To: product engineering
Subject: kick-off, dancing spinning toy robot

A consumer toy brand wants a dancing, spinning robot for children of three and up, made under contract. It sells from the shelf by what it does. Switched on, it plays a song, flashes lights in face, chest, hands and head propeller, swings its arms and legs, and spins on the spot.

**Volume and price.** 200,000 a year. At most 4.50 US dollars ex works, boxed, without cells.

**The dance.**
- 20 to 30 dance moves a minute.
- Arms and legs each swing at least 30 degrees.
- The whole body turns at least three quarters of a turn in each move.
- The propeller runs all the time.

**Size and mass.** With limbs down it must fit a carton space 150 mm wide, 110 mm deep and 240 mm high, whichever way the propeller has stopped. At most 400 g with cells.

**Supply.** 4.5 V from AA cells (up to 14.5 x 50.5 mm each), 2.2 W in play.

**Rough handling.** Children will grab it while it runs. Holding a limb, the propeller or whatever it spins on must neither stall the drive nor break anything. A hand or foot must take 25 N, also while another limb is held. A finger in the propeller must stop it harmlessly.

**Use and standards.** Flat, hard indoor floors. EN 71-1 and EN IEC 62115 apply: the cells are reached only with a tool, and the cover's screw must not come away from it.

**The maker.** A contract plastics moulder with hand assembly lines. Side slides in the tools are accepted only where nothing else works. The assemblers have screwdrivers, small presses and soldering irons, and no time for adjustment.

The designer's answer:

**What the dance asks of the drive**

Propeller, limbs and spin want very different speeds: about 1,000 rpm, 25 strokes a minute, and about 90 rpm. Three motors would give them easily. Each costs money and 24 g, and the limbs and the spin would still need timing. The price decides for one motor with three outputs.

For the spin, driven wheels in the feet would need power through swinging hips. I use the leg swing instead. As the legs splay, the body sinks onto a turning cone between them. The cone stands still on the floor and the body spins above it. As the legs close, their wheels lift the cone clear again.

The wheels sit 8.5 mm outside and 43.5 mm below the hips. A swing of 40 degrees raises them 15.6 mm. The cone hangs 10.5 mm above the floor, so it lands at 31 degrees, and the wheels end 5 mm clear.

**A spine from head to hips**

A 130-frame motor is 25 mm long, with almost 12 mm of shaft. Laid front to back in the torso, it would run into the cells behind or the limb drive in front. It goes low in the head, where the shell is about 62 mm deep. A gearbox 20 mm thick runs down from it. The cells lie crosswise behind, and the limb drive runs on the front.

Five stages of 12 to 36 teeth, module 0.5, give 243 to 1. At 6,000 rpm the crank turns at 25 rpm. With 90% a stage, 1 mN m becomes 1 x 243 x 0.59 = 0.14 N m.

The load at the 400 g limit:
- Lifting: the wheels stand 29.7 mm outside the hips at landing, and the slider's lever is 11.5 mm. That needs 3.9 x 29.7 / 11.5 = 10 N at the slider, or 0.033 N m at the crank.
- Spinning: with friction of 0.3 on a 16 mm ring, 3.9 x 0.3 x 16 = 19 mN m. The cone turns 3.75 times as fast as the crank, so this is 19 x 3.75 / 0.81 = 0.09 N m there.

Wheels and cone share one weight, so the two never peak together. Each stays under 0.14 N m, with some left for the propeller. A worm and one spur stage would save gears, but at about 35% and 90% they leave 0.077 N m at the motor's rated torque, less than the spin asks.

The same step gear serves five times, from one tool. One copy above the motor drives a crown gear, 5 to 1 in all, for 1,200 rpm at the propeller.

**One slider for four limbs**

A crank with 4 mm throw moves a T-shaped slider 8 mm. Pins on the limbs stand in windows in it. The arm pins sit 12.9 mm from their pivots and the leg pins 11.7 mm, and both give 40 degrees. Separate cams would need four followers and four chances of a wrong phase.

A rigid slot around the crank pin would jam when a child holds an arm. The stalled motor would then push 0.43 / 0.004 = 108 N into the slider. So the slot is a steel hairpin spring, whose legs lie on either side of the pin and spread under overload.

It has 5.5 coils of 1.4 mm wire, set 38 degrees (0.66 rad) against a stop. With 154 mm of working wire, its preload is 206,000 x 0.189 / 154 x 0.66 = 167 N mm. The crank takes up the body's weight on the coil's side, where the lever is 9.7 mm and the spring holds 17 N. On the far side it holds about 10 N, but there the body is going down.

**Letting go at the other two outputs**

The propeller is loose on its shaft. A spring compressed 10.5 mm at 0.27 N/mm presses it against the shaft's head with 3 N. It slips at about 3 mN m, which is 3 / 47 = 0.06 N at a blade's tip. The same spring and the shaft carry current to the propeller's lamps, each through a bronze wiper.

Inside the cone, a two-armed acetal detent slips at an estimated 25 mN m. That is above the 19 that the floor can ask for.

**Shells, pivots and gears at this volume**

At 200,000 a year every plastic piece is injection moulded. Head and torso are 1.7 mm ABS and the limbs 1.5 mm, split front and rear so that the tools open straight. Leg halves, hands and ear caps need a slide; the leg's draws down through the wheel slot. That nothing else works isn't shown for hands and ear caps; versions split for a straight draw must be compared first. Lenses, hands and propeller are clear blue polycarbonate, because lamps shine through them.

The torso's four screws run inside the tubes on which the limbs turn, so pivots and closure share their places. Gears are acetal or nylon. The three driven steel shafts are stepped, and their shoulders stop whatever is pressed on them. An assembler can't press too far there.

**Cells, wiring and cover**

Three AA cells in series give 4.5 V. The cover has two tabs, a latch and an M2.5 screw with a thin neck, which a retaining washer keeps in the cover. It runs in a brass insert.

One board carries sound and lamp control. The motor is straight on the supply, behind the switch and a 0.75 A resettable fuse. The board still needs a cut-off for jams, which isn't in the model yet. Sixteen wires are soldered, without plugs, to save cost. The board's are soldered from its front, while the chest is open.

**Building and opening it**

1. Propeller and cone are built on their shafts, and the pinion is pressed on the motor.
2. Pins, gears, shafts and motor are laid into the rear gearbox half, and the front half is screwed on.
3. Wipers, slider, crank, hairpin, board and head lamp follow.
4. Arms and legs are closed around their hands and wheels.
5. Limbs, rear head and gearbox are laid into the rear torso. The limb pins find chamfered windows.
6. Wires are soldered, face and chest go on, and the screws are driven from behind.

For service, the head and torso screws release both front shells and expose the drive.

**Check against the brief**

- Price: not costed, so 4.50 dollars isn't shown; pieces, assembly and box must be priced before release. One motor, one repeated gear and no plugs serve it.
- Volume: moulded, stamped and headed pieces suit 200,000 a year.
- Carton space: met. About 135 mm wide with limbs down, 94 mm deep with the propeller at its worst, 212.5 mm high. Raised arms reach about 200 mm, so packers must stop it with the limbs down.
- Mass: met, at an estimated 325 g.
- Swing: met, at 40 degrees.
- Beat: missed on fresh cells; to be tested on worn ones. The motor gives 6,000 rpm at 1 mN m and stalls at 3, so it gains 3,000 rpm for each mN m it is spared. Spinning takes 0.09 / 0.143 = 0.63 mN m and lifting at most 0.23. That is 29 and 34 a minute, or about 32 over a whole move, before the propeller's share. The board must pulse the motor to hold it near 6,000 rpm in the dance, for 25 a minute, and still give it full voltage when something is held.
- Spin: to be tested. The cone carries for 112 degrees of crank, 0.76 s, or 1.17 turns at 93 rpm before losses at the start.
- Propeller: runs whenever the motor does. It stops at 0.06 N at the tip; harmlessness is to be tested.
- Song and lights: speaker and lamps are provided, but the propeller's lamps are straight on the supply and don't flash. They need a switched output or self-flashing lamps.
- Supply: the largest cells fit, with 14.8 mm of depth for 14.5, and 54.1 mm between contacts for 50.5 and the spring. 4.5 V met; 2.2 W to be tested. The motor takes 4.5 x 0.3 = 1.35 W of it.
- Held limb, propeller or cone: to be tested. All three giving way together should take up to about 2.4 mN m of the motor's 3. The hairpin then reaches an estimated 1,400 MPa.
- 25 N at a foot: the pin sees 32 MPa; the whole path is to be tested.
- 25 N at a hand: missed with the arm raised. The pin sees 32 MPa with the arm down, but 46 MPa at the top, against about 40 for ABS. A thicker pin is the first change.
- Standards: captive screw and tool-only cover are provided; the rest is to be tested.
- Floors: flat ones only. The short wheelbase tips backward on a slope of about 5 degrees. Nothing steers the cone, so the toy wanders as its ring skids. Such slopes are outside the brief, but it wants a spin on the spot, so the wandering stays open. A ring with a little more grip is the first change to try, up to a friction of about 0.4, as the cone's detent slips beyond that. The buyer must say how much drift is allowed.

The model that follows doesn't have the pulsed motor, the thicker arm pin or flashing propeller lamps yet. All three hold up its release, as each answers a missed target.

design.py (build123d, millimetres) builds the pieces and their assembly, and ends with product, the parts list, where each made piece names the folder of its shop programs. Its other words: bodies: what moves as one, the first standing still; joins: how the copies of a body hold; joints: a tree, each at 0 in the pose drawn; flexible: thin and springy; stops: copies that meet at the end of a range; loops: pins that close a linkage; couples: gears, screws, belts and cables; springs: their two ends; cables: drawn only; order: each copy with the way it comes from, and how far; show: about six seconds of the product at work; along: threaded on before the wire is fixed; bends: pressed aside as the other moves; yearly: how many are made in a year; spec: the ratings, loads, sizes and flows of such a product; drives: what moves each axis. Part 1 of 3:

FILE: design.py
"""Dancing, spinning toy robot. One motor turns the propeller, the cone foot and a crank whose slider swings arms and legs."""
import math
from functools import cache

from build123d import *


# Outlines are corners (x, z, radius), anticlockwise as seen from the front.
FRONT, REAR = -1, 1  # the way along y in which a half shell bulges
WALL, SHELL = 1.5, 1.7  # limbs and small mouldings; head and torso
DRAFT, PIN_DRAFT = 0.7, 0.55  # degrees: on bosses and ribs; on core pins
PLAY = 0.2  # a side, between mouldings that move on each other
LINE_W, LINE_DEEP = 0.7, 0.35  # panel lines

# Tapping screws 2.3 mm, their bosses and wells
SCREW_D, SCREW_HEAD_D, SCREW_HEAD_H = 2.3, 4.4, 1.9
SHORT, LONG = 6, 8
PILOT_D, CLEAR_D, BOSS_D = 1.9, 2.5, 4.6
WELL_D, TUBE_D, WELL_FLOOR, SPIGOT = 4.8, 7.2, 1.3, 0.8

# Head: a barrel about x, with its own origin at its centre
HEAD_Z, HEAD_R, HEAD_HALF, HEAD_ARC = 149.5, 34.5, 50.5, 82.7
EAR_R, EAR_TIP_R, EAR_LONG, EAR_HOLE_R = 17.2, 12.9, 8.6, 15.1
EAR_STEP, EAR_STEP_R, EAR_FLUTES, EAR_FLUTE_R, EAR_FLUTE_DEEP = 2.4, 15.2, 6, 3, 0.3
NECK_A, NECK_B, NECK_Z = 20.5, 16, 112.4
NECK_LUG_OUT, NECK_LUG_H, NECK_LUGS_Z = 2.4, 1.5, (113.7, 117.4)
HEAD_RIB_Z, HEAD_RIB_T = 14.3, 1.1  # three ribs in each half hold a horn of the gearbox between them
HEAD_SCREWS, HEAD_MEET, HEAD_PILOT_Y = [(26, 22), (39, -15.5), (-26, 22), (-39, -15.5)], -6, -16
VISOR = [(0, -15.7, 6), (36.3, -8.4, 1.5), (37.2, 6.4, 1), (25.5, 14.2, 1), (21.6, 9.3, 0.8), (0, 11.6, 60)]
VISOR_PEGS, VISOR_PAD_Y = [(40, -1), (-40, -1)], -18.8
STAKE_D, STAKE_HEAD_D, STAKE_HEAD_H, GLASS_T = 2, 3.4, 0.8, 1.3
BROW = [(-21.5, 15.7), (0, 18.8), (21.5, 15.7), (39.5, 26.5)]
CHIN = [(-18.9, -22.8), (0, -27.6), (18.9, -22.8), (15.3, -11.5), (21, -29.3)]
SPEAKER_D, SPEAKER_H, SPEAKER_Y, SPEAKER_Z = 27, 5, 29, -1
SOUND_HOLE_D, SOUND_RINGS = 1.8, [(5, 5), (10, 10)]  # radius, holes

# Torso
TORSO_RIM = [(17, 39.5, 25), (41.5, 57.5, 5), (37.5, 116.5, 10)]
CHEST_CROWN, CHEST_Y = [(2.5, 63, 6), (6, 68, 6), (5.5, 90, 5)], 31
BACK_CROWN, BACK_Y = [(19, 56, 8), (31.2, 58, 2.5), (30.8, 109.8, 2.5)], 30
CROTCH, CROTCH_Y = [(11, 37, 2.5), (14, 60, 3)], 18
SHOULDER_X, SHOULDER_Z, SHOULDER_COWL_R = 33, 107.5, 10.6
HIP_X, HIP_Z, HIP_COWL_R, HIP_COWL_Y = 25.5, 54.5, 12.8, 14
LENS = [(12.3, 70.7, 3), (25.8, 88.6, 3), (18.8, 100.6, 3)]
LENS_BORDER, LENS_FIELD = 3, 0.5  # its middle stands proud of its border
LENS_PEGS, LENS_PAD_Y = [(21.5, 78), (-21.5, 78), (0, 103.6)], -21
SHOULDER_MEET, HIP_MEET = -3.5, -7  # where the screw bosses meet the pivot tubes
DOT_D, DOT_Z, DOT_PITCH = 6.2, 65.7, 11.6
WAIST_Z, WAIST_W, COLLAR_X, COLLAR_Z, THROAT_X, THROAT_Z = 85, 4.2, 19, 108.5, 14.5, 110.8

# Battery bay for three AA cells (IEC LR6: 14.5 x 50.5 at most)
CELL_D, CELL_LONG, CELL_Y, CELL_Z, CELL_PITCH = 14.3, 50.3, 20.85, 83.8, 15.2
BAY_X, BAY_HALF, BAY_FLOOR, BAY_WALL = 27.7, 22.8, 13.7, 1.3
PLATE_T, PLATE_W, PLATE_Y = 0.4, 11, 28.2
DIMPLE_D, DIMPLE_H, TAG_W, TAG_FOLD = 2.8, 0.45, 3.4, 2.8
CELL_SPRING_D, CELL_SPRING_WIRE, CELL_SPRING_FREE = 4.8, 0.45, 7.5  # straight coils
DOOR_X, DOOR_HALF, DOOR_TAB_X = 28.9, 24, 16
LATCH_X, LATCH_W, LATCH_Z, CATCH_Y = 13.2, 9.5, 51.5, 25.1
DOOR_SCREW, DOOR_EAR_Y, DOOR_EAR_W = (-14, 55.5), 26.7, 8
# The door's screw is captive (EN IEC 62115): M2.5 with a thin neck, pushed through a retaining washer. It runs in a brass insert
CAPTIVE_D, CAPTIVE_PITCH, CAPTIVE_LONG, CAPTIVE_THREAD, CAPTIVE_NECK_D, CAPTIVE_HEAD_D = 2.5, 0.45, 8, 2.8, 1.8, 5
RETAINER_D, RETAINER_T, INSERT_D, INSERT_LONG, INSERT_Y = 4.8, 0.4, 3.5, 4, 23.5
SWITCH_Z, SWITCH_Y, SWITCH_BODY, SWITCH_THROW = 51.5, 23.5, (11.6, 5, 5.6), 3

# Arm, about its shoulder
ARM_SWING, ARM_ROOT_R, ARM_ROOT_Y = 40, 7.3, 4.2
ARM_NECK = [(1, -6, 1), (14, -11, 1), (17, -3, 1), (4.5, 3, 1)]
PAULDRON = [(5.8, -12.3, 2), (10, -16.5, 3), (29, -19.3, 2.5), (30, -8.5, 12), (21, 2.5, 12), (11, 5.2, 2), (11.2, -4.5, 12)]
PAULDRON_LINES = [[(14, 1), (16.3, -5.5), (15, -11)], [(15, -11), (10, -10.5)], [(16.5, 0.5), (18.3, -6), (17, -12.8)], [(17, -12.8), (10.5, -12.8)]]
PAULDRON_CAP, CAP_RISE = [(19.3, -0.8, 1.5), (24.8, -7, 12), (26.3, -14, 1.5), (34, -14, 0), (34, 6, 0), (19.3, 6, 0)], 0.5
UPPER_ARM = [(17, -39, 2), (29, -33, 2), (26, -11, 2), (10.3, -11, 2)]
FOREARM = [(17.8, -52.5, 1.5), (31.6, -52.5, 1.5), (34, -41, 25), (33.8, -25.3, 1.5), (13.5, -35, 2), (14.3, -44, 18)]
PAULDRON_Y, UPPER_ARM_Y, FOREARM_Y = 11, 8.2, 10
UPPER_ARM_PANEL = [(18.3, -30.5, 0.8), (24.5, -27, 0.8), (23.2, -19.5, 0.8), (15.8, -19.5, 0.8)]
FOREARM_PANEL = [(21.3, -48.3, 1), (28.6, -48.3, 1), (30.2, -33.5, 1), (18.8, -38.5, 1)]
ARM_SCREWS = [(21.5, -6.5), (20, -23.5), (24.3, -39.5)]
WRIST = (24.7, -52.5)

# Hand, about its wrist
HAND_NECK_D, HAND_NECK_H, HAND_KEY, HAND_KEY_H = 7.6, 2, 9.8, 1.4
PALM = [(-3, -11, 2), (6.2, -15, 2), (7.5, -8, 5), (6, -0.1, 1), (-6, -0.1, 1), (-6.5, -6, 3)]
FINGERS = [(-5.2, -21.6, 1.2), (4.6, -17, 3), (4.9, -9, 1), (0.2, -9, 1), (0.2, -14, 2), (-7.2, -17.4, 1.2)]
THUMB = [(-10.6, -11, 1), (-8.6, -13.4, 1), (-3, -8.6, 1), (-4.6, -2.6, 1)]
PALM_Y, FINGERS_Y, THUMB_Y = 6.3, 5.2, 2.6
LEFT_HAND_TURN = 225  # a hand is keyed in one of eight positions

# Leg, about its hip
LEG_SWING, HUB_R, HUB_Y, HIP_PLAY = 40, 10.8, 7.7, 0.25
HIP_SLOT = [(-8.6, -19.7, 0), (22, -19.7, 0), (22, 6, 0), (-8.6, 6, 0)]  # in the torso; its inner and upper edges are the leg's stops
LEG_NECK = [(-1.5, -22, 1), (12.5, -17.5, 1), (9.5, -3, 1), (-6.5, -6, 1)]
THIGH = [(-4.3, -24.2, 2), (16.8, -17.3, 2), (15.3, -5, 2), (-9.3, -7.5, 2)]
ANKLE = [(0.5, -33, 2), (18, -26, 2), (13.5, -14, 2), (-3.5, -19, 2)]
# The heel is rounded about the axle, so that the wheels stand 1.4 or more below it all through the swing
BOOT = [(-1.1, -47.3, 9), (4.5, -52.9, 9), (13, -52.9, 1), (14, -46.5, 3), (30.5, -32.5, 1.5), (16.8, -18.3, 1.5), (-2.2, -26, 2)]
BOOT_CROWN = [(0.6, -46.6, 7), (5.2, -51.2, 7), (11.6, -51.2, 0.8), (12.4, -45.6, 3), (25, -35.5, 1.2), (13.5, -25.5, 1.5), (0.3, -31, 2)]
TOE = [(6, -52.3, 2), (41.5, -49, 3.5), (42.8, -35.5, 9), (31, -31.3, 6), (16, -29, 3), (3, -31, 2)]
TOE_CROWN = [(7.5, -50.2, 1), (24, -48.6, 2), (27, -41, 3), (24, -36, 3), (16.5, -33, 3), (5.5, -34, 2)]
THIGH_Y, ANKLE_Y, BOOT_Y, TOE_Y = 11, 9.6, 18, 16.2
ANKLE_AT, ANKLE_RING_R, ANKLE_STUD_R = (16, -39.9), 8.3, 4
LEG_SCREWS = [(-0.5, -17.8), (10.8, -13.4), (31.5, -42)]
WHEEL_AT, WHEEL_R, WHEEL_Y, WHEEL_W, WHEEL_RIBS = (8.5, -43.5), 11, 9, 4, 36  # on these it bears a slope of 5 degrees backward and 10 forward: a toy for flat floors
AXLE_LONG, AXLE_PLAY = 30, 0.3

# Propeller, about the middle of its blades
PROP_Z, PROP_ANGLE, PROP_WALL = 193.5, -48, 1.3
BLADE_HALF, BLADE_W, BLADE_H = 47, 10, 3.5
DOME_R, DOME_H, BOWL_H = 13.2, 19, 5
FIN_Z, FIN_OUT, FIN_W, FIN_H, RIDGE_W = 7, 20.5, 14, 4, 15.2
STEM_D, STEM_Z = 8.4, 182
BLADE_PEGS, PROP_SCREW_Y = [(30, -5.2), (44, -4.6), (-30, 5.2), (-44, 4.6)], 7.4
STRIP_HALF, STRIP_W, STRIP_MIDDLE, STRIP_T, STRIP_Z = 42, 6, (14, 7.2), 0.8, -0.8
# The propeller is loose on its shaft. The slip spring presses it up against the shaft's head with 3 N, so that it slips at about 3 mN m if it is held,
# and a hand that leans on it only sets its bowl down on the head
JOURNAL_D, SHAFT_HEAD_D, SHAFT_HEAD_H, WASHER_D, WASHER_BORE, WASHER_T = 3.4, 6, 1.2, 7, 3.7, 0.5
SLEEVE_D, SLEEVE_FLANGE_D, SLEEVE_GRIP, SLEEVE_Z, SLEEVE_TOP = 4.4, 6.8, 4, 169.5, 180.5
SLIP_Z, SLIP_TOP, SLIP_WIRE, SLIP_D, SLIP_FREE, SLIP_COILS = 170.5, 185.5, 0.5, 5.7, 25.5, 16
PROP_SHAFT_Z, LEAD_R, LEAD_HOLE_X = 148.2, 2.75, 4.9

# Cone foot
CONE_R, CONE_TOP_R, CONE_Z, CONE_TOP_Z, CONE_NECK_D = 17.3, 6, 12.5, 31, 5.6
# The legs' swing lifts the wheels 15.6: 5 above the disc
DISC_R, TREAD_R, PAD_Z, PAD_SUNK, PAD_SCREW_R, PAD_SEAT_Z = 16.9, 16.4, 10.5, 2.7, 10, 14.7
CLUTCH_Z, CLUTCH_H, CLUTCH_HUB, CLUTCH_ARM_R, CLUTCH_ARM_T, CLUTCH_SWEEP, CLUTCH_NOSE_R = 15, 6, 9, 4.6, 1, 110, 0.9
NOTCHES, NOTCH_R, NOTCH_DEEP = 10, 6.1, 0.7  # the clutch's noses lie slack in them, and lift 0.5 to ride out, at about 25 mN m

# Gears on 2 mm steel: 243 to 1 at the crank, 65 to 1 at the cone, 5 to 1 at the propeller
MODULE, PINION_TEETH, WHEEL_TEETH, CROWN_TEETH = 0.5, 12, 36, 20
SHIFT, THINNING = 0.2, 0.06
BEVEL_MODULE, IDLER_TEETH, CONE_TEETH = 0.6, 20, 16
SHAFT_D, RUN_D, PRESS_D = 2, 2.15, 1.99  # pressed seats go on a knurl 2.15 over its crests
SPINDLE_D, SPINDLE_PLAY = 3, 0.1  # propeller, cone and crank run on 3 mm, with tails of 2 whose shoulders stop what is pressed on
GEAR_W, PINION_W, GEAR_STEP, GEAR_Y, CRANK_GEAR_W, IDLER_W, MOTOR_PINION_W = 2, 3.6, 2.4, 10, 3, 9.8, 4.5
GATE_R, GATE_POCKET_D, GATE_SUNK = 4.5, 2.4, 0.5  # the wheels' pin gates are sunk, so that their stubs clear the wheel behind
CENTRES = MODULE * (PINION_TEETH + WHEEL_TEETH) / 2
MOTOR_Z, MOTOR_Y = 134, 6
CRANK_Z = MOTOR_Z - 5 * CENTRES
IDLER_Z, IDLER_Y = CRANK_Z - CENTRES, 7
GEARS = [(MOTOR_Z + CENTRES, GEAR_Y)] + [(MOTOR_Z - (k + 1) * CENTRES, GEAR_Y - k * GEAR_STEP) for k in range(4)]  # z, y of the rear face
CRANK_GEAR_Y = GEAR_Y - 4 * GEAR_STEP
CROWN_ROOT, CROWN_TIP, CROWN_DISC, CROWN_HUB = 3.8, 2.7, 1.2, 6.1  # root and tip from the pinion's axis
PROP_CROWN_Z, CONE_GEAR_Z, CONE_GEAR_H = GEARS[0][0] + CROWN_ROOT, IDLER_Z - 10, 6
PIN_LONG, PIN_PLAY, PIN_END_Y = 16, 0.6, 10.8  # ISO 2338 pins are up to 0.5 longer than their name

# Gearbox
CASE_X, CASE_FOOT, CASE_HIP, CASE_SHOULDER, CASE_TOP = 11.9, 40.5, 50.5, 157.5, 165
CASE_BODY = [(8.4, CASE_HIP, 2), (8.4, 60, 1), (CASE_X, 65.5, 3), (CASE_X, CASE_SHOULDER, 2)]
CASE_FRONT_Y, CASE_REAR_Y, CASE_WALL, CASE_NECK_X = -8.1, 12, 1.4, 4
BEARING_LONG, SADDLE_T, SADDLE_H, SADDLE_PINCH, HORN_T, HORN_TOP = 2.4, 1.4, 2.2, 0.04, 3, 170.5
CASE_SCREWS = [(6.6, 160.1), (14.5, 146), (14.5, 82), (6.6, 47.9)]  # and their mirror images
MOUNT_SCREW, MOUNT_T, MOUNT_PADS_Z, LUG_T, LUG_W = (17, 91.4), 3.4, (66, 105), 2, 5.4
MOUNT_RIBS = [(91.4, 107, 4.6), (72, 91.4, 7.4)]  # from z, to z, and y of the edge: they brace each post along the bay's floor
MOTOR_D, MOTOR_FLAT, MOTOR_LONG, MOTOR_BOSS_D, MOTOR_SHAFT, MOTOR_TAG_X = 20.4, 15.4, 25.1, 6.15, 11.8, 7.6  # the 130 frame
HEAD_LAMP_Z, CHEST_LAMP_Z, LAMP_Y, LAMP_FLANGE_D = 153, 91.7, -17, 5.8
WIPER_X, WIPER_T, WIPER_W, WIPER_RISE, WIPER_TAG, WIPER_PEG, WIPER_PEG_D = 14.8, 0.3, 2.6, 12, (2.9, 6), 3.8, 1.3
WIPER_KNEE, WIPER_BEND, WIPER_BEND_R, WIPER_FREE = 3.2, 6, 2, 6  # bent 6 degrees further than it sits: 1.2 mm and 0.3 N
WIPER_SET = (WIPER_X - WIPER_KNEE) * math.tan(math.radians(WIPER_BEND))
WIPERS = [(-WIPER_X, 155.3, SPINDLE_D / 2 + WIPER_SET + WIPER_T), (WIPER_X, 161, -SLIP_D / 2 - WIPER_SET)]  # x, z and seat: one behind the shaft, one before the slip spring

# Crank, slider and the hairpin that serves as yoke and overload spring
THROW, CRANK_PIN_D, CRANK_Y, CRANK_T = 4, 6.5, -8.4, 4
ARM_PIN_DROP = 5  # degrees below the shoulder, with the arm down
ARM_PIN_R, ARM_PIN_ANGLE = 2 * THROW / (math.sin(math.radians(ARM_PIN_DROP + ARM_SWING)) - math.sin(math.radians(ARM_PIN_DROP))), 180 + ARM_PIN_DROP
LEG_PIN_R, LEG_PIN_ANGLE = THROW / math.sin(math.radians(LEG_SWING / 2)), 180 - LEG_SWING / 2
OVERRUN = 3  # degrees, about, that a hand can push a limb past either end of its swing before the torso stops it
SLIDER_Y, SLIDER_T, SLIDER_X = -8.3, 2.4, 14.4
SLIDER = [(6.5, 50, 2), (11, 53.7, 0.5), (20.2, 53.7, 4.5), (20.2, 63.8, 3), (SLIDER_X, 63.8, 1), (SLIDER_X, 97, 3), (29.3, 101.2, 4.5), (29.3, 111.8, 5), (6.5, 111.8, 1), (5.5, 116.5, 2)]
LIMB_PIN_D, LIMB_PIN_Y, LIMB_BOSS_D, LIMB_LUG_W, LEAD_IN = 4.6, -11.6, 6.8, 10, 0.7
GUIDE_Z, BOARD_Z, BOARD_PEG_Z, POST_Y = 52.5, 102.3, 96, -12.9
KEEPER_D, KEEPER_T = 9, 2  # a nylon spacer under the board keeps the slider's top on the gearbox
HAIRPIN_D, HAIRPIN_R, HAIRPIN_TURNS, HAIRPIN_PITCH, HAIRPIN_FREE = 1.4, 4, 5.5, 1.45, 38
HAIRPIN_X, HAIRPIN_Y, HAIRPIN_Z, HAIRPIN_STOP_X = 13, -13.5, CRANK_Z + THROW, -11.5
HAIRPIN_LEG, HAIRPIN_TIP, HAIRPIN_TIP_ANGLE, HAIRPIN_TIP_R = 27, 2, 25, 2.6
HAIRPIN_TOP = HAIRPIN_Y - HAIRPIN_TURNS * HAIRPIN_PITCH - HAIRPIN_D / 2 - 0.3

# Main board, about its screw; the wire holes of each part that hangs on it, plus first
BOARD_W, BOARD_H, BOARD_T, BOARD_PEG_D, WIRE_HOLE_D = 42, 14, 1, 1.6, 0.7
BOARD_TAB_W, BOARD_TAB_END = 8, 3.3  # carries the chest lamp
POWER_WIRE, LAMP_WIRE = 0.9, 0.7  # 28 and 30 AWG
PADS = {"speaker": [(-7.7, 5.5), (-9.9, 5.5)], "propeller": [(5.5, 5.5), (-5.5, 5.5)], "motor": [(-3.3, 5.5), (3.3, 5.5)], "head lamp": [(1.1, 5.5), (-1.1, 5.5)],
        "supply": [(-9.6, -5.5), (11.6, -5.5)], "left hand": [(-19.4, -5.5), (-17.2, -5.5)], "right hand": [(19.4, -5.5), (17.2, -5.5)]}


def both(half):
    """A symmetric outline from its right half, given from bottom to top."""
    return half + [(-x, z, r) for x, z, r in half[::-1] if x]


def oblong(x, z, w, h, r=0):
    return [(x - w / 2, z - h / 2, r), (x + w / 2, z - h / 2, r), (x + w / 2, z + h / 2, r), (x - w / 2, z + h / 2, r)]


def polar(r, degrees, about=(0, 0)):
    return about[0] + r * math.cos(math.radians(degrees)), about[1] + r * math.sin(math.radians(degrees))


def bends(outline, soften=0):
    """Each corner with the ways into it and out of it, and the length that its radius takes from each side; soften lengthens that toward the most."""
    for a, b, c in zip(outline[-1:] + outline[:-1], outline, outline[1:] + outline[:1]):
        into, out = Vector(b[:2]) - Vector(a[:2]), Vector(c[:2]) - Vector(b[:2])
        most = 0.49 * min(into.length, out.length)
        taken = min(b[2] * math.tan(math.radians(into.get_angle(out)) / 2), most)
        yield Vector(b[:2]), into.normalized(), out.normalized(), most - (most - taken) * math.exp(-soften)


def inset(outline, by):
    """The outline moved inward."""
    moved = []
    for (corner, u, v, _), (_, _, r) in zip(bends(outline), outline):
        p = corner + Vector(-u.Y - v.Y, u.X + v.X) * (by / (1 + u.dot(v)))
        moved.append((p.X, p.Y, r and max(r - by * math.copysign(1, u.cross(v).Z), 0.3)))
    return moved


def spot(p, level, along):
    return Vector(p.X, level, p.Y) if along == "y" else Vector(p.X, p.Y, level)


def rim_wire(outline, level, along):
    """The outline in lines and arcs."""
    corners, edges = list(bends(outline)), []
    for (c, u, v, t), (c2, _, _, t2) in zip(corners, corners[1:] + corners[:1]):
        if t:
            edges.append(Edge.make_tangent_arc(spot(c - u * t, level, along), spot(u, 0, along), spot(c + v * t, level, along)))
        edges.append(Edge.make_line(spot(c + v * t, level, along), spot(c2 - v * t2, level, along)))
    return Wire(edges)


def block(outline, start, end, draft=DRAFT, along="y"):
    """A prism that has the outline at start and narrows toward end by the draft (widens, if that is negative)."""
    far = inset(outline, abs(end - start) * math.tan(math.radians(draft)))
    if not draft:
        return Solid.extrude(Face(rim_wire(outline, start, along)), spot(Vector(), end - start, along))
    return Solid.make_loft([rim_wire(outline, start, along), rim_wire(far, end, along)], ruled=True)


def peg(at, d, start, end, draft=-DRAFT, along="y"):
    """A round pin, d across at start, that widens toward end."""
    base = Plane(spot(Vector(at), start, along), z_dir=spot(Vector(), end - start, along))
    r = d / 2 - abs(end - start) * math.tan(math.radians(draft))
    return Solid.make_cone(d / 2, r, abs(end - start), base) if draft else Solid.make_cylinder(d / 2, abs(end - start), base)


def turned(*profile):
    """A profile of corners (r, z), revolved about z."""
    with BuildPart() as part:
        with BuildSketch(Plane.XZ):
            Polygon(*profile, align=None)
        revolve(axis=Axis.Z)
    return part.part


def cushion(rim, crown, high, side, by=0, full=1.0, knee=0.99, soft=0, base=0, along="y", steps=6):
    """A sculpted half body, lofted from its rim in the parting face to a flat crown, with draft all the way up.
    crown: an outline, or the share of the rim that it keeps. full: 0.7 is an ellipse, 2 nearly square. knee under 1 leaves a crease round the crown.
    soft: how fast the corners round off on the way up. by: so far under the skin; such a body starts a little behind the parting face."""
    def shrunk(outline):
        mid_x, mid_z = (sum(c[k] for c in rim) / len(rim) for k in (0, 1))
        return [(mid_x + (x - mid_x) * crown, mid_z + (z - mid_z) * crown, r * crown) for x, z, r in outline]

    low, drawn = inset(rim, by), isinstance(crown, list)
    top = inset(crown, by / 2) if drawn else shrunk(low)
    lean = 0.035 * high / min(math.dist(p[:2], q[:2]) for p, q in zip(rim, crown if drawn else shrunk(rim)))
    behind, wires = 0.6 * max(by, 0), []
    for t in (k / steps for k in range(steps + 1)):
        a, b, c = (1 - t) ** 2, 2 * full * t * (1 - t), t * t
        share, rise = (b * lean + c) / (a + b + c), (b * knee + c) / (a + b + c)
        poles = [[], []]
        for outline, points in zip((low, top), poles):
            for corner, u, v, taken in bends(outline, soft * share):
                points += [corner - u * taken, corner - u * 0.57 * taken, corner + v * 0.57 * taken, corner + v * taken]
        points = [spot(p + (q - p) * share, base + side * (rise * (high - by + behind) - behind), along) for p, q in zip(*poles)]
        wires.append(Wire([Edge.make_bspline(points, range(len(points) + 1), 3, periodic=True)]))
    return Solid.make_loft(wires)


def button(at, r, high, side, edge, by=0):
    """A round cowl about y with a rounded edge."""
    lean = math.tan(math.radians(2))
    with BuildPart() as cowl:
        with BuildSketch(Plane.XY.shift_origin((at[0], 0, 0)).offset(at[1])) as half:
            top, behind = high - by, 0.6 * by
            Polygon((0, -side * behind), (r - by + behind * lean, -side * behind), (r - by - top * lean, side * top), (0, side * top), align=None)
            fillet(half.vertices().group_by(Axis.Y)[-1 if side > 0 else 0].sort_by(Axis.X)[-1], edge - by)
        revolve(axis=Axis((at[0], 0, at[1]), (0, 1, 0)))
    return cowl.part


def joined(*solids):
    return solids[0].fuse(*solids[1:])


def flipped(shapes):
    """The shapes and their mirror images across the centre line."""
    return [*shapes, *(s.mirror(Plane.YZ) for s in shapes)]


def panel_lines(paths, floor, side):
    """What panel lines take from a skin. A path of two points is straight, one of three an arc."""
    with BuildPart() as lines:
        with BuildSketch(Plane.XZ.offset(side)):
            for path in paths:
                if len(path) == 3:
                    SlotArc(Edge.make_three_point_arc(*path), LINE_W)
                else:
                    SlotCenterPoint((Vector(path[0]) + Vector(path[1])) / 2, path[1], LINE_W)
        extrude(amount=-side * 45)
        add(floor, mode=Mode.SUBTRACT)
    return lines.part


# The skin. Each function gives the outer body of one half, or the body that lies "by" under it.

@cache
def barrel(by=0):
    end = HEAD_HALF - 0.1 - max(by, 0)
    end_r = HEAD_R - HEAD_ARC + math.sqrt((HEAD_ARC - by) ** 2 - end ** 2)
    with BuildPart() as body:
        with BuildSketch(Plane.XZ):
            with BuildLine():
                ThreePointArc((-end, end_r), (0, HEAD_R - by), (end, end_r))
                Polyline((end, end_r), (end + 0.9, 0), (-end - 0.9, 0), (-end, end_r))  # ends coned for draft
            make_face()
        revolve(axis=Axis.X)
    return body.part


def face_skin(by=0):
    return barrel(by).rotate(Axis.X, -90)


def neck(by, bottom, top):
    with BuildPart() as tube:
        with BuildSketch(Plane.XY.offset(bottom)):
            Ellipse(NECK_A - by, NECK_B - by)
        extrude(amount=top - bottom)
    return tube.part


def half_space(side, start=0):
    return block(oblong(0, 0, 600, 600), start, side * 100, 0)


@cache
def head_skin(side, by=0):
    round_body = barrel(by).rotate(Axis.X, 90 * side)
    return round_body.fuse(neck(min(by, WALL), NECK_Z - HEAD_Z - by, -20)) & block(oblong(0, 0, 200, 2 * (HEAD_Z - NECK_Z + by)), -0.6 * side * by, 40 * side)


@cache
def chest(by=0):
    return cushion(both(TORSO_RIM), both(CHEST_CROWN), CHEST_Y, FRONT, by, full=0.85, soft=4)


@cache
def back(by=0):
    return cushion(both(TORSO_RIM), both(BACK_CROWN), BACK_Y, REAR, by, full=0.9, knee=0.8, steps=10)


@cache
def torso_skin(side, by=0):
    ball = Solid.make_sphere(SHOULDER_COWL_R - by, Plane((SHOULDER_X, 0, SHOULDER_Z), z_dir=(0, side, 0), x_dir=(-1, 0, 0))) & half_space(side, -0.6 * side * by)
    cowls = flipped([ball, button((HIP_X, HIP_Z), HIP_COWL_R, HIP_COWL_Y, side, 4, by)])
    return joined(chest(by) if side == FRONT else back(by), cushion(both(CROTCH), 0.55, CROTCH_Y, side, by, steps=10), *cowls)


@cache
def pauldron(side, by=0):
    return cushion(PAULDRON, 0.3, PAULDRON_Y, side, by, full=0.95, soft=2)


@cache
def arm_skin(side, by=0):
    behind, root = -0.6 * side * by, side * (ARM_ROOT_Y - by)
    return joined(pauldron(side, by), cushion(UPPER_ARM, 0.55, UPPER_ARM_Y, side, by, full=1.2), cushion(FOREARM, 0.55, FOREARM_Y, side, by, full=1.25),
                  block(inset(ARM_NECK, by), behind, root), peg((0, 0), 2 * (ARM_ROOT_R - by), behind, root, DRAFT))


@cache
def leg_skin(side, by=0):
    behind, hub = -0.6 * side * by, side * (HUB_Y - by)
    thigh = cushion(THIGH, 0.6, THIGH_Y, side, by, full=1.2) - peg((0, 0), 2 * (HIP_COWL_R + 2 * PLAY + by), -2 * side, 14 * side, -2)
    boot = cushion(BOOT, BOOT_CROWN, BOOT_Y, side, by, full=1.3, steps=10) - peg(ANKLE_AT, 2 * (ANKLE_RING_R + by), (TOE_Y - 1.2 - by) * side, 20 * side, -3)
    return joined(boot, cushion(TOE, TOE_CROWN, TOE_Y, side, by, full=1.2, soft=2), cushion(ANKLE, 0.6, ANKLE_Y, side, by, full=1.2), thigh,
                  block(inset(LEG_NECK, by), behind, hub), peg((0, 0), 2 * (HUB_R - by), behind, hub, 1.5))


@cache
def rotor_skin(side, by=0):
    """side 1: the top with its dome and ridge; -1: the bottom with its bowl."""
    blades = cushion(oblong(0, 0, 2 * BLADE_HALF, BLADE_W, 4.6), oblong(0, 0, 2 * BLADE_HALF - 4.6, BLADE_W - 5, 2), BLADE_H, side, by, full=1.1, along="z")
    hub = oblong(0, 0, 2 * DOME_R, 2 * DOME_R, 8)
    if side < 0:
        return joined(blades, cushion(hub, 0.7, BOWL_H, side, by, along="z"))
    ridge = cushion(oblong(0, 0, RIDGE_W - 0.4, 2 * DOME_R + 0.8, 2), 0.25, DOME_H - FIN_Z, side, by, full=0.85, base=FIN_Z, along="z")
    return joined(blades, cushion(hub, 0.2, DOME_H - 0.8, side, by, full=0.9, soft=4, along="z"), ridge, fins(side, by))


@cache
def fins(side, by=0):
    return cushion(oblong(0, 0, FIN_W - 1, 2 * FIN_OUT, 4.5), oblong(0, 0, FIN_W - 7, 2 * FIN_OUT - 8, 2), FIN_H, side, by, full=0.85, base=FIN_Z, along="z")


def cone_body(by=0):
    with BuildPart() as body:
        with BuildSketch(Plane.XZ):
            with BuildLine():
                foot, top = (CONE_R - 0.6 - by, CONE_Z - by), (CONE_TOP_R - by / 2, CONE_TOP_Z - by)
                ThreePointArc(foot, (13 - by, 22.5 - by / 2), top)
                Polyline(top, (0, top[1]), (0, foot[1]), foot)
            make_face()
        revolve(axis=Axis.Z)
    return body.part


# Screwed joints between halves: a boss on the front half, and on the rear half a tube whose mouth centres that boss

def bosses(spots, meet):
    return [peg(at, BOSS_D, meet, -45) for at in spots]


def tubes(spots, meet):
    return [peg(at, TUBE_D, meet - SPIGOT, 45, -PIN_DRAFT) for at in spots]


def wells(spots, meet):
    return [peg(at, WELL_D, meet + WELL_FLOOR, 45, -PIN_DRAFT) for at in spots]


def tube_mouths(spots, meet):
    return [hole for at in spots for hole in (peg(at, BOSS_D + 0.2, meet, meet - 2, -8), peg(at, CLEAR_D, meet - 1, meet + 2, 0))]


def pilots(spots, meet, floor):
    way = math.copysign(1, floor - meet)
    return [hole for at in spots for hole in (peg(at, PILOT_D, meet - way, floor, PIN_DRAFT), peg(at, PILOT_D - 0.3, meet + 0.45 * way, meet - 0.1 * way, -40))]


def stakes(spots, pad, staked):
    """The free ends of the pegs that hold a lens: headed over, or straight as moulded."""
    if staked:
        return [peg(at, STAKE_HEAD_D, pad, pad + STAKE_HEAD_H, 0) for at in spots]
    return [peg(at, STAKE_D, pad, pad + STAKE_HEAD_H * (STAKE_HEAD_D / STAKE_D) ** 2, 0) for at in spots]


def glazing(skin, outline, spots, pad, border=0):
    """A lens that fills a window and stands a little proud. Its flange lies behind the wall, with an eye for each peg."""
    # The pattern that spreads the light is etched in the mould's core, and not drawn
    with BuildPart() as lens:
        add(skin(SHELL + 0.05) & joined(block(inset(outline, -2), -5, -40, 0), *(peg(at, 6, -5, -40, 0) for at in spots)))
        add(skin(-0.2) & block(inset(outline, 0.1), -5, -40, 0))
        if border:
            add(skin(-0.2 - LENS_FIELD) & block(inset(outline, border), -5, -40, 0))
        add(skin(SHELL + GLASS_T + 0.05).cut(*(peg(at, 4.6, pad, -40, -1) for at in spots)), mode=Mode.SUBTRACT)
        add(skin(GLASS_T) & block(inset(outline, GLASS_T + 0.1), -4, -40, 0), mode=Mode.SUBTRACT)
        add([peg(at, STAKE_D + 0.25, -10, -40, 0) for at in spots], mode=Mode.SUBTRACT)
    return lens.part


# Head

def head_openings():
    """For the ears and the propeller's stem."""
    ear = Solid.make_cylinder(EAR_HOLE_R, 5, Plane((HEAD_HALF - 3, 0, 0), x_dir=(0, 0, 1), z_dir=(1, 0, 0)))
    return [*flipped([ear]), peg((0, 0), STEM_D + 1.2, HEAD_R - 4, HEAD_R + 2, 0, "z")]


def neck_lugs(side):
    """They take the torso's top wall between them."""
    return flipped([block(oblong(NECK_A + NECK_LUG_OUT / 2 - 0.5, z - HEAD_Z, NECK_LUG_OUT + 1, NECK_LUG_H), 0, 3 * side) for z in NECK_LUGS_Z])


def head_ribs(side):
    """One bears on the horn's face, and two on its sides."""
    face, beside = CASE_FRONT_Y if side == FRONT else CASE_REAR_Y, CASE_NECK_X + 0.15 + HEAD_RIB_T / 2
    return [block(oblong(x, HEAD_RIB_Z + 12, HEAD_RIB_T, 24), face + side * gap, 40 * side, -PIN_DRAFT) for x, gap in ((0, 0.15), (beside, 0.5 - HORN_T), (-beside, 0.5 - HORN_T))]


def make_head_front(staked=True):
    paths = [BROW[:3], CHIN[:3], *([(s * x, z) for x, z in line] for line in (BROW[2:], CHIN[3:]) for s in (1, -1))]
    with BuildPart() as head:
        add(head_skin(FRONT))
        add(panel_lines(paths, face_skin(LINE_DEEP), FRONT), mode=Mode.SUBTRACT)
        add(head_skin(FRONT, SHELL).cut(*bosses(HEAD_SCREWS, HEAD_MEET), *head_ribs(FRONT), *(peg(at, STAKE_D, VISOR_PAD_Y, -40, 0) for at in VISOR_PEGS)), mode=Mode.SUBTRACT)
        add(neck_lugs(FRONT) + stakes(VISOR_PEGS, VISOR_PAD_Y, staked))
        add(block(both(VISOR), -18, -40, 0), mode=Mode.SUBTRACT)
        add(head_openings() + pilots(HEAD_SCREWS, HEAD_MEET, HEAD_PILOT_Y), mode=Mode.SUBTRACT)
    return head.part


def make_head_rear():
    at = (0, SPEAKER_Z)
    seat = peg(at, SPEAKER_D + 2.6, SPEAKER_Y - 2.5, 40).cut(peg(at, SPEAKER_D + 0.2, SPEAKER_Y, 20), peg(at, SPEAKER_D - 2, 20, 40, DRAFT))
    with BuildPart() as head:
        add(head_skin(REAR))
        add(head_skin(REAR, SHELL).cut(*tubes(HEAD_SCREWS, HEAD_MEET), *head_ribs(REAR), seat), mode=Mode.SUBTRACT)
        add([t & half_space(FRONT) for t in tubes(HEAD_SCREWS, HEAD_MEET)] + neck_lugs(REAR))
        add(wells(HEAD_SCREWS, HEAD_MEET) + head_openings(), mode=Mode.SUBTRACT)
        add(tube_mouths(HEAD_SCREWS, HEAD_MEET), mode=Mode.SUBTRACT)
        with BuildSketch(Plane.XZ.offset(-SPEAKER_Y)):
            with Locations(at):
                Circle(SOUND_HOLE_D / 2)
                for radius, count in SOUND_RINGS:
                    with PolarLocations(radius, count, 90):
                        Circle(SOUND_HOLE_D / 2)
        extrude(amount=-10, mode=Mode.SUBTRACT)
    return head.part


def make_visor():
    return glazing(face_skin, both(VISOR), VISOR_PEGS, VISOR_PAD_Y)


def ear_hollow():
    bore = EAR_HOLE_R - 1.4
    return [(EAR_LONG - 0.8, 0), (EAR_LONG - 1.4, EAR_TIP_R - 1), (EAR_STEP, bore - 0.2), (-SHELL - 1.4, bore)]


def make_ear():
    """About x, from the head's end face outward: a stepped rim and a fluted cap. Its neck and flange lie in the head's seam."""
    neck_r = EAR_HOLE_R - 0.1
    with BuildPart() as ear:
        with BuildSketch(Plane.XZ) as half:
            Polygon((0.1, neck_r), (0.2, EAR_R), (1.3, EAR_R - 0.4), (EAR_STEP, EAR_STEP_R), (EAR_LONG, EAR_TIP_R), (EAR_LONG + 0.7, 0), *ear_hollow(), (-SHELL - 1.25, neck_r + 1.1), (-SHELL - 0.25, neck_r + 1.1), (-SHELL - 0.15, neck_r), align=None)
            fillet(half.vertices().filter_by(lambda v: abs(v.X - EAR_LONG) < 0.01), 0.8)
        revolve(axis=Axis.X)
        along = Vector(EAR_LONG - EAR_STEP, EAR_TIP_R - EAR_STEP_R).normalized()
        start = Vector(EAR_STEP, EAR_STEP_R) + along * 1.2 + Vector(-along.Y, along.X) * (EAR_FLUTE_R - EAR_FLUTE_DEEP)
        flute = Solid.make_cylinder(EAR_FLUTE_R, EAR_LONG, Plane(start, x_dir=(0, 0, 1), z_dir=along))
        add([flute.rotate(Axis.X, 360 * k / EAR_FLUTES) for k in range(EAR_FLUTES)], mode=Mode.SUBTRACT)
    return ear.part


# Torso. Its four screws run through the limbs' pivots.

SHOULDERS, HIPS = [(SHOULDER_X, SHOULDER_Z), (-SHOULDER_X, SHOULDER_Z)], [(HIP_X, HIP_Z), (-HIP_X, HIP_Z)]
CELL_ROWS = [CELL_Z + CELL_PITCH, CELL_Z, CELL_Z - CELL_PITCH]
CELL_WAYS = [-1, 1, -1]  # the side on which each cell has its plus
PLATES = [(-1, CELL_Z + CELL_PITCH / 2, True), (1, CELL_Z - CELL_PITCH / 2, True), (1, CELL_ROWS[0], False), (-1, CELL_ROWS[2], False)]  # side, z, is a bridge
MOUNTS = [MOUNT_SCREW, (-MOUNT_SCREW[0], MOUNT_SCREW[1])]
DOOR_Y = BACK_Y - WALL


@cache
def torso_openings(side):
    """For the neck, the cone and the swing of each limb. The upper edge of a shoulder's slot stops the arm's neck."""
    stop = [polar(math.hypot(x, z), math.degrees(math.atan2(z, x)) + ARM_SWING + OVERRUN) for x, z, _ in ARM_NECK[2:]]
    shoulder = block([(SHOULDER_X + x, SHOULDER_Z + z, 0) for x, z in ((-1, -5), (4, -13), (14, -13), *stop)], -side, side * (ARM_ROOT_Y + PLAY))
    swing = [(HIP_X + x, HIP_Z + z, r) for x, z, r in HIP_SLOT]
    hub = block(swing, -side, side * (HUB_Y + PLAY), 2)
    thigh = block(swing, -side, side * (THIGH_Y + 2 * PLAY), 2) - peg(HIPS[0], 2 * HIP_COWL_R + 0.5, -2 * side, 14 * side, 0)
    return [neck(-0.15, NECK_Z - 2.5, NECK_Z + 10), peg((0, 0), CONE_NECK_D + 0.4, 34, 41, 0, "z"), *flipped([shoulder, hub.fuse(thigh)])]


def thrust_ribs(side):
    """The limbs' flat faces bear on them."""
    return [block(oblong(*at, 1.2, long, 0.5), side * (face + PLAY), side * 40, -DRAFT) for spots, face, long in ((SHOULDERS, ARM_ROOT_Y, 10), (HIPS, HUB_Y, 11)) for at in spots]


def make_torso_front(staked=True):
    collar = [[(-COLLAR_X, COLLAR_Z), (COLLAR_X, COLLAR_Z)], *([(s * COLLAR_X, COLLAR_Z), (s * COLLAR_X, COLLAR_Z + 5.5)] for s in (1, -1))]
    belly = [(-16, 50), (0, 46.5), (16, 50)]
    marks = flipped([block(oblong(33, WAIST_Z, 19, WAIST_W, 0.5), -2.5, -40, -DRAFT), *(peg((DOT_PITCH * k, DOT_Z), DOT_D, -10, -40, 0) for k in (0.5, 1.5))])
    marks.append(block(oblong(0, THROAT_Z + 4, 2 * THROAT_X, 8, 1), -10, -40, 0))
    with BuildPart() as torso:
        add(torso_skin(FRONT))
        add(panel_lines([*collar, belly], chest(LINE_DEEP), FRONT), mode=Mode.SUBTRACT)
        add([m - chest(LINE_DEEP + 0.1) for m in marks], mode=Mode.SUBTRACT)
        inside = [*bosses(SHOULDERS, SHOULDER_MEET), *bosses(HIPS, HIP_MEET), *thrust_ribs(FRONT), *(peg(at, STAKE_D, LENS_PAD_Y, -40, -PIN_DRAFT) for at in LENS_PEGS)]
        add(torso_skin(FRONT, SHELL).fuse(*torso_openings(FRONT)).cut(*inside), mode=Mode.SUBTRACT)
        add(stakes(LENS_PEGS, LENS_PAD_Y, staked))
        add(block(both(LENS), -18, -40, 0), mode=Mode.SUBTRACT)
        add(pilots(SHOULDERS, SHOULDER_MEET, -9.1) + pilots(HIPS, HIP_MEET, -17), mode=Mode.SUBTRACT)
    return torso.part


def make_chest_lens():
    return glazing(chest, both(LENS), LENS_PEGS, LENS_PAD_Y, LENS_BORDER)


def shoulder_flutes(by=0):
    # The shoulders' screw wells open sideways, where their wall would be too thin to fill
    return flipped([block(oblong(SHOULDER_X + 3, SHOULDER_Z, 6 + 2 * by, WELL_D + 2 * by), 13 - by, BACK_Y + 1, -DRAFT)])


@cache
def back_pockets():
    """All that is sunk into the back from outside: the bay with its dividers and plate slots, the door's seat, the screw wells."""
    with BuildPart() as bay:
        add(block(oblong(0, CELL_Z, 2 * BAY_X, 2 * BAY_HALF, 0.5), BAY_FLOOR, BACK_Y + 1, -DRAFT))
        for z in (CELL_Z - CELL_PITCH / 2, CELL_Z + CELL_PITCH / 2):
            add(block(oblong(0, z, 40, 1.3), BAY_FLOOR - 1, BAY_FLOOR + 4), mode=Mode.SUBTRACT)
        for side, z, bridge in PLATES:
            long = PLATE_W + CELL_PITCH * bridge
            add([block(oblong(side * (BAY_X + 0.5), z + end * (long / 2 + 1.1), 4.1, 3.8), BAY_FLOOR - 0.1, CELL_Y, PIN_DRAFT) for end in (1, -1)], mode=Mode.SUBTRACT)
        for side, z, bridge in PLATES:
            add(block(oblong(side * (BAY_X - 0.2), z, 0.5, PLATE_W + CELL_PITCH * bridge + 0.2), BAY_FLOOR, DOOR_Y, -PIN_DRAFT))
        add(block(oblong(0, CELL_Z, 2 * DOOR_X + 0.3, 2 * DOOR_HALF + 0.3, 1.5), DOOR_Y, BACK_Y + 1, 0))
        add(block(oblong(LATCH_X, CELL_Z - DOOR_HALF, LATCH_W + 1, 3), DOOR_Y, BACK_Y + 1, 0))
        add(block(oblong(DOOR_SCREW[0], DOOR_SCREW[1] + 1.1, DOOR_EAR_W + 0.4, 10.8, 1), DOOR_EAR_Y, BACK_Y + 1, -2))
        add(flipped([block(oblong(DOOR_TAB_X, CELL_Z + DOOR_HALF - 1.35, 6.6, 3), DOOR_Y - 1.8, BACK_Y + 1, 0)]))
        add([peg(DOOR_SCREW, RETAINER_D + 0.4, INSERT_Y, BACK_Y), peg(DOOR_SCREW, INSERT_D, INSERT_Y - INSERT_LONG - 1, BACK_Y, 0)])
    return [bay.part, *shoulder_flutes(), *wells(SHOULDERS, SHOULDER_MEET), *wells(HIPS, HIP_MEET)]


def back_channels():
    """Sunk from inside: under the wall for the door's tabs, the latch's catch, and the switch's seat."""
    return [*flipped([block(oblong(DOOR_TAB_X, CELL_Z + DOOR_HALF + 1.45, 6.6, 2.6), DOOR_Y, BAY_FLOOR - 2, -DRAFT)]),
            block(oblong(LATCH_X, LATCH_Z, LATCH_W + 1, 1.6), CATCH_Y, 20, 0), block(oblong(0, SWITCH_Z, SWITCH_BODY[0] + 0.2, SWITCH_BODY[2] + 0.2), SWITCH_Y, SWITCH_Y - 6)]


def back_windows():
    """For the latch, the switch's knob and the plates' tags."""
    top = CELL_Z - BAY_HALF - BAY_WALL - 0.3
    return [block(oblong(LATCH_X, (LATCH_Z + top) / 2, LATCH_W + 1, top - LATCH_Z), 22, BACK_Y + 1, 0), block(oblong(0, SWITCH_Z, 7.8, 3.9, 0.3), SWITCH_Y - 1, BACK_Y + 1, -2),
            *(block(oblong(side * (BAY_X - 0.6), z, 1.2, TAG_W + 0.5), BAY_FLOOR - 2, BAY_FLOOR + 1, 0) for side, z, _ in PLATES)]


def make_torso_rear():
    pivots = tubes(SHOULDERS, SHOULDER_MEET) + tubes(HIPS, HIP_MEET)
    tub = block(oblong(0, CELL_Z, 2 * (BAY_X + BAY_WALL), 2 * (BAY_HALF + BAY_WALL), 1.5), BAY_FLOOR - BAY_WALL, 40, -DRAFT)
    ledge = block(oblong(0, CELL_Z, 2 * DOOR_X + 3, 2 * DOOR_HALF + 3, 2.5), DOOR_Y - 1.4, 40, -DRAFT)
    ear_seat = block(oblong(DOOR_SCREW[0], DOOR_SCREW[1] + 0.3, 11, 11, 2), DOOR_EAR_Y - 1.3, 40, -DRAFT)
    switch_seat = block(oblong(0, SWITCH_Z, SWITCH_BODY[0] + 2.8, SWITCH_BODY[2] + 2.8, 1), SWITCH_Y - 3.5, 40, -DRAFT)
    webs = flipped([block(oblong(HIP_X, CELL_Z - BAY_HALF - 2.4, 5.6, 4.6), BAY_FLOOR - 0.8, 40, -DRAFT)])  # from the hips' tubes to the bay
    insert_boss = block(oblong(DOOR_SCREW[0], DOOR_SCREW[1] + 0.6, 7.6, 8.8, 3.4), INSERT_Y - INSERT_LONG - 2.2, 40, -DRAFT)
    posts = [insert_boss, *(peg(at, BOSS_D, MOUNT_T, BAY_FLOOR - 0.4) for at in MOUNTS)]
    posts += [block(oblong(x, (low + high) / 2, WALL, high - low), edge, BAY_FLOOR - 0.6, -DRAFT) for x, _ in MOUNTS for low, high, edge in MOUNT_RIBS]
    pads = [block(oblong(0, z, 12, 1.4), CASE_REAR_Y + 0.05, BAY_FLOOR, -DRAFT) for z in MOUNT_PADS_Z]  # the gearbox's back lies on these
    with BuildPart() as torso:
        add(torso_skin(REAR))
        add(torso_skin(REAR, SHELL).fuse(*torso_openings(REAR)).cut(*pivots, *thrust_ribs(REAR), *shoulder_flutes(1.3), tub, ledge, ear_seat, switch_seat, *webs, *posts, *pads), mode=Mode.SUBTRACT)
        add([t & half_space(FRONT) for t in pivots])
        add(back_pockets(), mode=Mode.SUBTRACT)
        add(back_channels() + back_windows(), mode=Mode.SUBTRACT)
        add(tube_mouths(SHOULDERS, SHOULDER_MEET) + tube_mouths(HIPS, HIP_MEET) + pilots(MOUNTS, MOUNT_T, BAY_FLOOR - 1.5), mode=Mode.SUBTRACT)
    return torso.part


# The latch's spring loop, z and y; its barb lies 0.6 behind the catch
LATCH = [(60.3, BACK_Y), (55.4, BACK_Y), (55, 18.6), (53.8, 18.6), (53.15, 25), (53.05, 29.4), (51.9, 29.4), (51.8, CATCH_Y - 0.15), (LATCH_Z - 0.6, CATCH_Y - 0.15), (LATCH_Z - 0.6, CATCH_Y - 0.5),
         (52.75, 17.4), (56.05, 17.4), (56.55, DOOR_Y), (60.3, DOOR_Y)]


def latch_sides():
    return block(oblong(LATCH_X, 55, LATCH_W, 14), BACK_Y + 0.5, 15)


def door_well():
    return peg(DOOR_SCREW, CAPTIVE_HEAD_D + 0.4, DOOR_EAR_Y + WELL_FLOOR, BACK_Y + 1)


def make_door():
    top = CELL_Z + DOOR_HALF
    with BuildPart() as door:
        add(block(oblong(0, CELL_Z, 2 * DOOR_X, 2 * DOOR_HALF, 1.4), DOOR_Y, BACK_Y, 0))
        add(flipped([block(oblong(DOOR_TAB_X, top + 0.6, 6, 3.4, 0.5), DOOR_Y - 0.1, DOOR_Y - 1.3, 0), block(oblong(DOOR_TAB_X, top - 1.1, 6, 2), DOOR_Y + 0.5, DOOR_Y - 1.3, 0)]))
        add([block(oblong(0, CELL_Z + s * CELL_PITCH / 2, 40, 1.2), DOOR_Y + 0.5, DOOR_Y - 2.3) for s in (1, -1)])  # ribs between the cells
        add(block(oblong(DOOR_SCREW[0], DOOR_SCREW[1] + 0.3, DOOR_EAR_W, DOOR_EAR_W + 0.6, 1), BACK_Y, DOOR_EAR_Y))
        with BuildSketch(Plane.YZ.offset(LATCH_X)):
            Polygon(*((y, z) for z, y in LATCH), align=None)
        latch = extrude(amount=LATCH_W, both=True, mode=Mode.PRIVATE)
        add(latch & latch_sides())
        add([door_well(), peg(DOOR_SCREW, CAPTIVE_D + 0.2, 20, BACK_Y, 0)], mode=Mode.SUBTRACT)
        with BuildSketch(Plane.XZ.offset(-BACK_Y)):  # sunk panels
            Polygon((-18, top - 16), (18, top - 16), (22.5, top - 1.5), (-22.5, top - 1.5), align=None)
            Polygon(*((x, CELL_Z + z) for x, z in ((-16, -22), (16, -22), (16, -15), (12, -11), (-12, -11), (-16, -15))), align=None)
            with Locations((0, CELL_Z - 1.5)):
                Rectangle(25, 13)
        extrude(amount=0.25, mode=Mode.SUBTRACT)
    return door.part


TAG_DROP, TAG_BEND_R = BAY_WALL - 0.3, 0.4
TAG_LONG = TAG_DROP + math.pi / 2 * (TAG_BEND_R + PLATE_T / 2) + TAG_FOLD


def dimples(bridge):
    """One for each cell: it reaches the plus between the slot's lips, which keep a reversed cell off it, or it centres a spring."""
    return [(s * CELL_PITCH / 2, CELL_Y - BAY_FLOOR) for s in ((1, -1) if bridge else (0,))]


def plate_blank(bridge, tag=TAG_LONG):
    """With x along the bay's end wall and y up from its floor."""
    long, high = PLATE_W + CELL_PITCH * bridge, PLATE_Y - BAY_FLOOR
    with BuildSketch() as flat:
        RectangleRounded(long, high, 0.8, align=(Align.CENTER, Align.MIN))
        Rectangle(TAG_W, tag, align=(Align.CENTER, Align.MAX))
        with Locations((0, 2.2)):
            Circle(0.8, mode=Mode.SUBTRACT)  # for the die's pilot
    return flat.sketch

def make_cell_plate(bridge, folded=True):
    """Its tag goes through the bay's floor and is folded over behind it."""
    dimple = Solid.make_cone(DIMPLE_D / 2 + DIMPLE_H, DIMPLE_D / 2, DIMPLE_H)
    with BuildPart() as plate:
        extrude(plate_blank(bridge, TAG_DROP if folded else TAG_LONG), PLATE_T)
        add([Pos(*at, PLATE_T) * dimple for at in dimples(bridge)])
        add([Pos(*at) * dimple for at in dimples(bridge)], mode=Mode.SUBTRACT)
        if folded:
            revolve(plate.faces().sort_by(Axis.Y)[0], Axis((0, -TAG_DROP, PLATE_T + TAG_BEND_R), (-1, 0, 0)), 90)
            extrude(plate.faces().filter_by(Plane.XY).sort_by(Axis.Y)[0], TAG_FOLD, (0, 0, 1))
    return plate.part


def make_bridge_plate():
    return make_cell_plate(True)


def make_end_plate():
    return make_cell_plate(False)


CELL_SPRING_FITTED = 2 * (BAY_X - PLATE_T) - DIMPLE_H - CELL_LONG


def coil(outer, wire, long):
    # A coil spring is drawn as the tube that it fills
    with BuildPart() as spring:
        with BuildSketch():
            Circle(outer / 2)
            Circle(outer / 2 - wire, mode=Mode.SUBTRACT)
        extrude(amount=long)
    return spring.part


def make_cell_spring():
    return coil(CELL_SPRING_D, CELL_SPRING_WIRE, CELL_SPRING_FITTED)


# Limbs: the right ones as seen from the front, about their pivots

PIVOT_D = TUBE_D + 2 * PLAY + 0.2
ARM_PIN, LEG_PIN = polar(ARM_PIN_R, ARM_PIN_ANGLE), polar(LEG_PIN_R, LEG_PIN_ANGLE)
WIRE_GATE = polar(ARM_ROOT_R, 228)


def limb_pin(at, root_r, face):
    """The lug, boss and pointed pin by which the slider works a limb."""
    way, reach, r = math.degrees(math.atan2(at[1], at[0])), math.hypot(*at), LIMB_BOSS_D / 2 + 0.2
    root = math.sqrt(root_r ** 2 - (LIMB_LUG_W / 2) ** 2) - 0.3
    lug = block([(root, -LIMB_LUG_W / 2, 0), (reach + r, 0.5 - r, 2.6), (reach + r, r - 0.5, 2.6), (root, LIMB_LUG_W / 2, 0)], 0, -face).rotate(Axis.Y, -way)
    pin = [peg(at, LIMB_PIN_D - 0.08, LIMB_PIN_Y + LEAD_IN, 1 - face, -PIN_DRAFT), peg(at, LIMB_PIN_D - 0.08, LIMB_PIN_Y + LEAD_IN, LIMB_PIN_Y, 40)]
    boss = [peg(at, LIMB_BOSS_D, 1 - face, SLIDER_Y + 0.6, DRAFT)] if face < HUB_Y else []
    return [lug, *boss, *pin]


def pin_hollow(at):
    """Cores lug and boss out, and leaves the pin's root solid."""
    return peg(at, 2.6, SLIDER_Y + 2.4, 1, -DRAFT)


def arm_seats(side):
    """For the hand's neck, the lamp's flange and leads, and the wires' way in at the root."""
    x, z = WRIST
    with BuildPart() as seats:
        with Locations((x, 0, z - 1)):
            Cylinder(HAND_NECK_D / 2 + 0.05, 4, align=(Align.CENTER, Align.CENTER, Align.MIN))
            Cylinder(2.2, 9, align=(Align.CENTER, Align.CENTER, Align.MIN))
            Cylinder(LAMP_FLANGE_D / 2 + 0.1, HAND_NECK_H + HAND_KEY_H + 2.05, align=(Align.CENTER, Align.CENTER, Align.MIN))
    return [seats.part, peg(WIRE_GATE, 4, -side, side * 1.3, 0)]


def make_arm_half(side):
    key_slot = block(oblong(WRIST[0], WRIST[1] + HAND_NECK_H + HAND_KEY_H / 2, HAND_KEY + 0.2, HAND_KEY_H + 0.2), -3 * side, 13 * side, PIN_DRAFT)
    cuff = block(oblong(WRIST[0], WRIST[1] + 1.8, 30, 7.6), -2 * side, 12 * side, -DRAFT) - key_slot
    with BuildPart() as arm:
        add(arm_skin(side))
        add(pauldron(side, -CAP_RISE) & block(PAULDRON_CAP, -side, side * (PAULDRON_Y + 1), 2))
        add(arm_skin(side, WALL).cut(cuff, *(bosses if side == FRONT else tubes)(ARM_SCREWS, SPIGOT)), mode=Mode.SUBTRACT)
        if side == FRONT:
            add(panel_lines(PAULDRON_LINES, pauldron(side, LINE_DEEP), side) - half_space(REAR, -5.5), mode=Mode.SUBTRACT)
            add([block(panel, LINE_DEEP - high, -high - 0.5, -10) for panel, high in ((UPPER_ARM_PANEL, UPPER_ARM_Y), (FOREARM_PANEL, FOREARM_Y))], mode=Mode.SUBTRACT)
            add([b & half_space(REAR) for b in bosses(ARM_SCREWS, SPIGOT)] + limb_pin(ARM_PIN, ARM_ROOT_R, ARM_ROOT_Y))
            add([*pilots(ARM_SCREWS, SPIGOT, WALL - UPPER_ARM_Y), pin_hollow(ARM_PIN)], mode=Mode.SUBTRACT)
        else:
            add(wells(ARM_SCREWS, SPIGOT), mode=Mode.SUBTRACT)
            add(tube_mouths(ARM_SCREWS, SPIGOT), mode=Mode.SUBTRACT)
        add([*arm_seats(side), peg((0, 0), PIVOT_D, -6, 6, 0)], mode=Mode.SUBTRACT)
    return arm.part


def wheel_slot(side):
    # Runs straight down through the sole, the way its slide draws
    (x, z), r, mid = WHEEL_AT, WHEEL_R + 0.6, side * (WHEEL_Y + WHEEL_W / 2)
    with BuildPart() as slot:
        with BuildSketch(Plane.XZ.offset(-mid)):
            with BuildLine():
                ThreePointArc((x - r, z), (x, z + r), (x + r, z))
                Polyline((x + r, z), (x + r + 1, z - 40), (x - r - 1, z - 40), (x - r, z))
            make_face()
        extrude(amount=WHEEL_W, both=True)
        add(block(oblong(x, mid, 40, WHEEL_W + PLAY), z + r + 1, z - 41, -PIN_DRAFT, "z"), mode=Mode.INTERSECT)
    return slot.part


def make_leg_half(side):
    face = side * (WHEEL_Y + WHEEL_W + PLAY)
    hip_bore = TUBE_D + 2 * (side * HUB_Y - HIP_MEET + SPIGOT) * math.tan(math.radians(PIN_DRAFT)) + HIP_PLAY  # follows the taper of the torso's tube
    inside = [peg((0, 0), PIVOT_D + 2.6, -2 * side, side * HUB_Y, -1.5), peg(WHEEL_AT, 5, face, side * 20), *(bosses if side == FRONT else tubes)(LEG_SCREWS, SPIGOT)]
    if side == REAR:  # webs tie the thigh's tubes to its walls
        inside += [block(oblong(x + way * 4, z, 8, 5), -1, 12, -1.5) for (x, z), way in zip(LEG_SCREWS, (-1, 1))]
    with BuildPart() as leg:
        add(leg_skin(side))
        with Locations((ANKLE_AT[0], side * (TOE_Y - 2.2), ANKLE_AT[1])):
            stud = Sphere(ANKLE_STUD_R + 0.6, mode=Mode.PRIVATE)
        add(stud & half_space(side, side * (TOE_Y - 0.7)))
        add(leg_skin(side, WALL).cut(*inside), mode=Mode.SUBTRACT)
        if side == FRONT:
            add([b & half_space(REAR) for b in bosses(LEG_SCREWS, SPIGOT)] + limb_pin(LEG_PIN, HUB_R, HUB_Y))
            add(pilots(LEG_SCREWS[:2], SPIGOT, -7) + pilots(LEG_SCREWS[2:], SPIGOT, -11.5) + [pin_hollow(LEG_PIN)], mode=Mode.SUBTRACT)
        else:
            add(wells(LEG_SCREWS, SPIGOT), mode=Mode.SUBTRACT)
            add(tube_mouths(LEG_SCREWS, SPIGOT), mode=Mode.SUBTRACT)
        add([wheel_slot(side), peg((0, 0), hip_bore, side * (HUB_Y + 1), -side, -1)], mode=Mode.SUBTRACT)
        add(peg(WHEEL_AT, SHAFT_D + 0.05, face - side, side * (AXLE_LONG + AXLE_PLAY) / 2, 0), mode=Mode.SUBTRACT)
    return leg.part


@cache
def make_right_arm_front():
    return make_arm_half(FRONT)


@cache
def make_right_arm_rear():
    return make_arm_half(REAR)


@cache
def make_right_leg_front():
    return make_leg_half(FRONT)


@cache
def make_right_leg_rear():
    return make_leg_half(REAR)


def make_left_arm_front():
    return mirror(make_right_arm_front(), Plane.YZ)


def make_left_arm_rear():
    return mirror(make_right_arm_rear(), Plane.YZ)


def make_left_leg_front():
    return mirror(make_right_leg_front(), Plane.YZ)


def make_left_leg_rear():
    return mirror(make_right_leg_rear(), Plane.YZ)
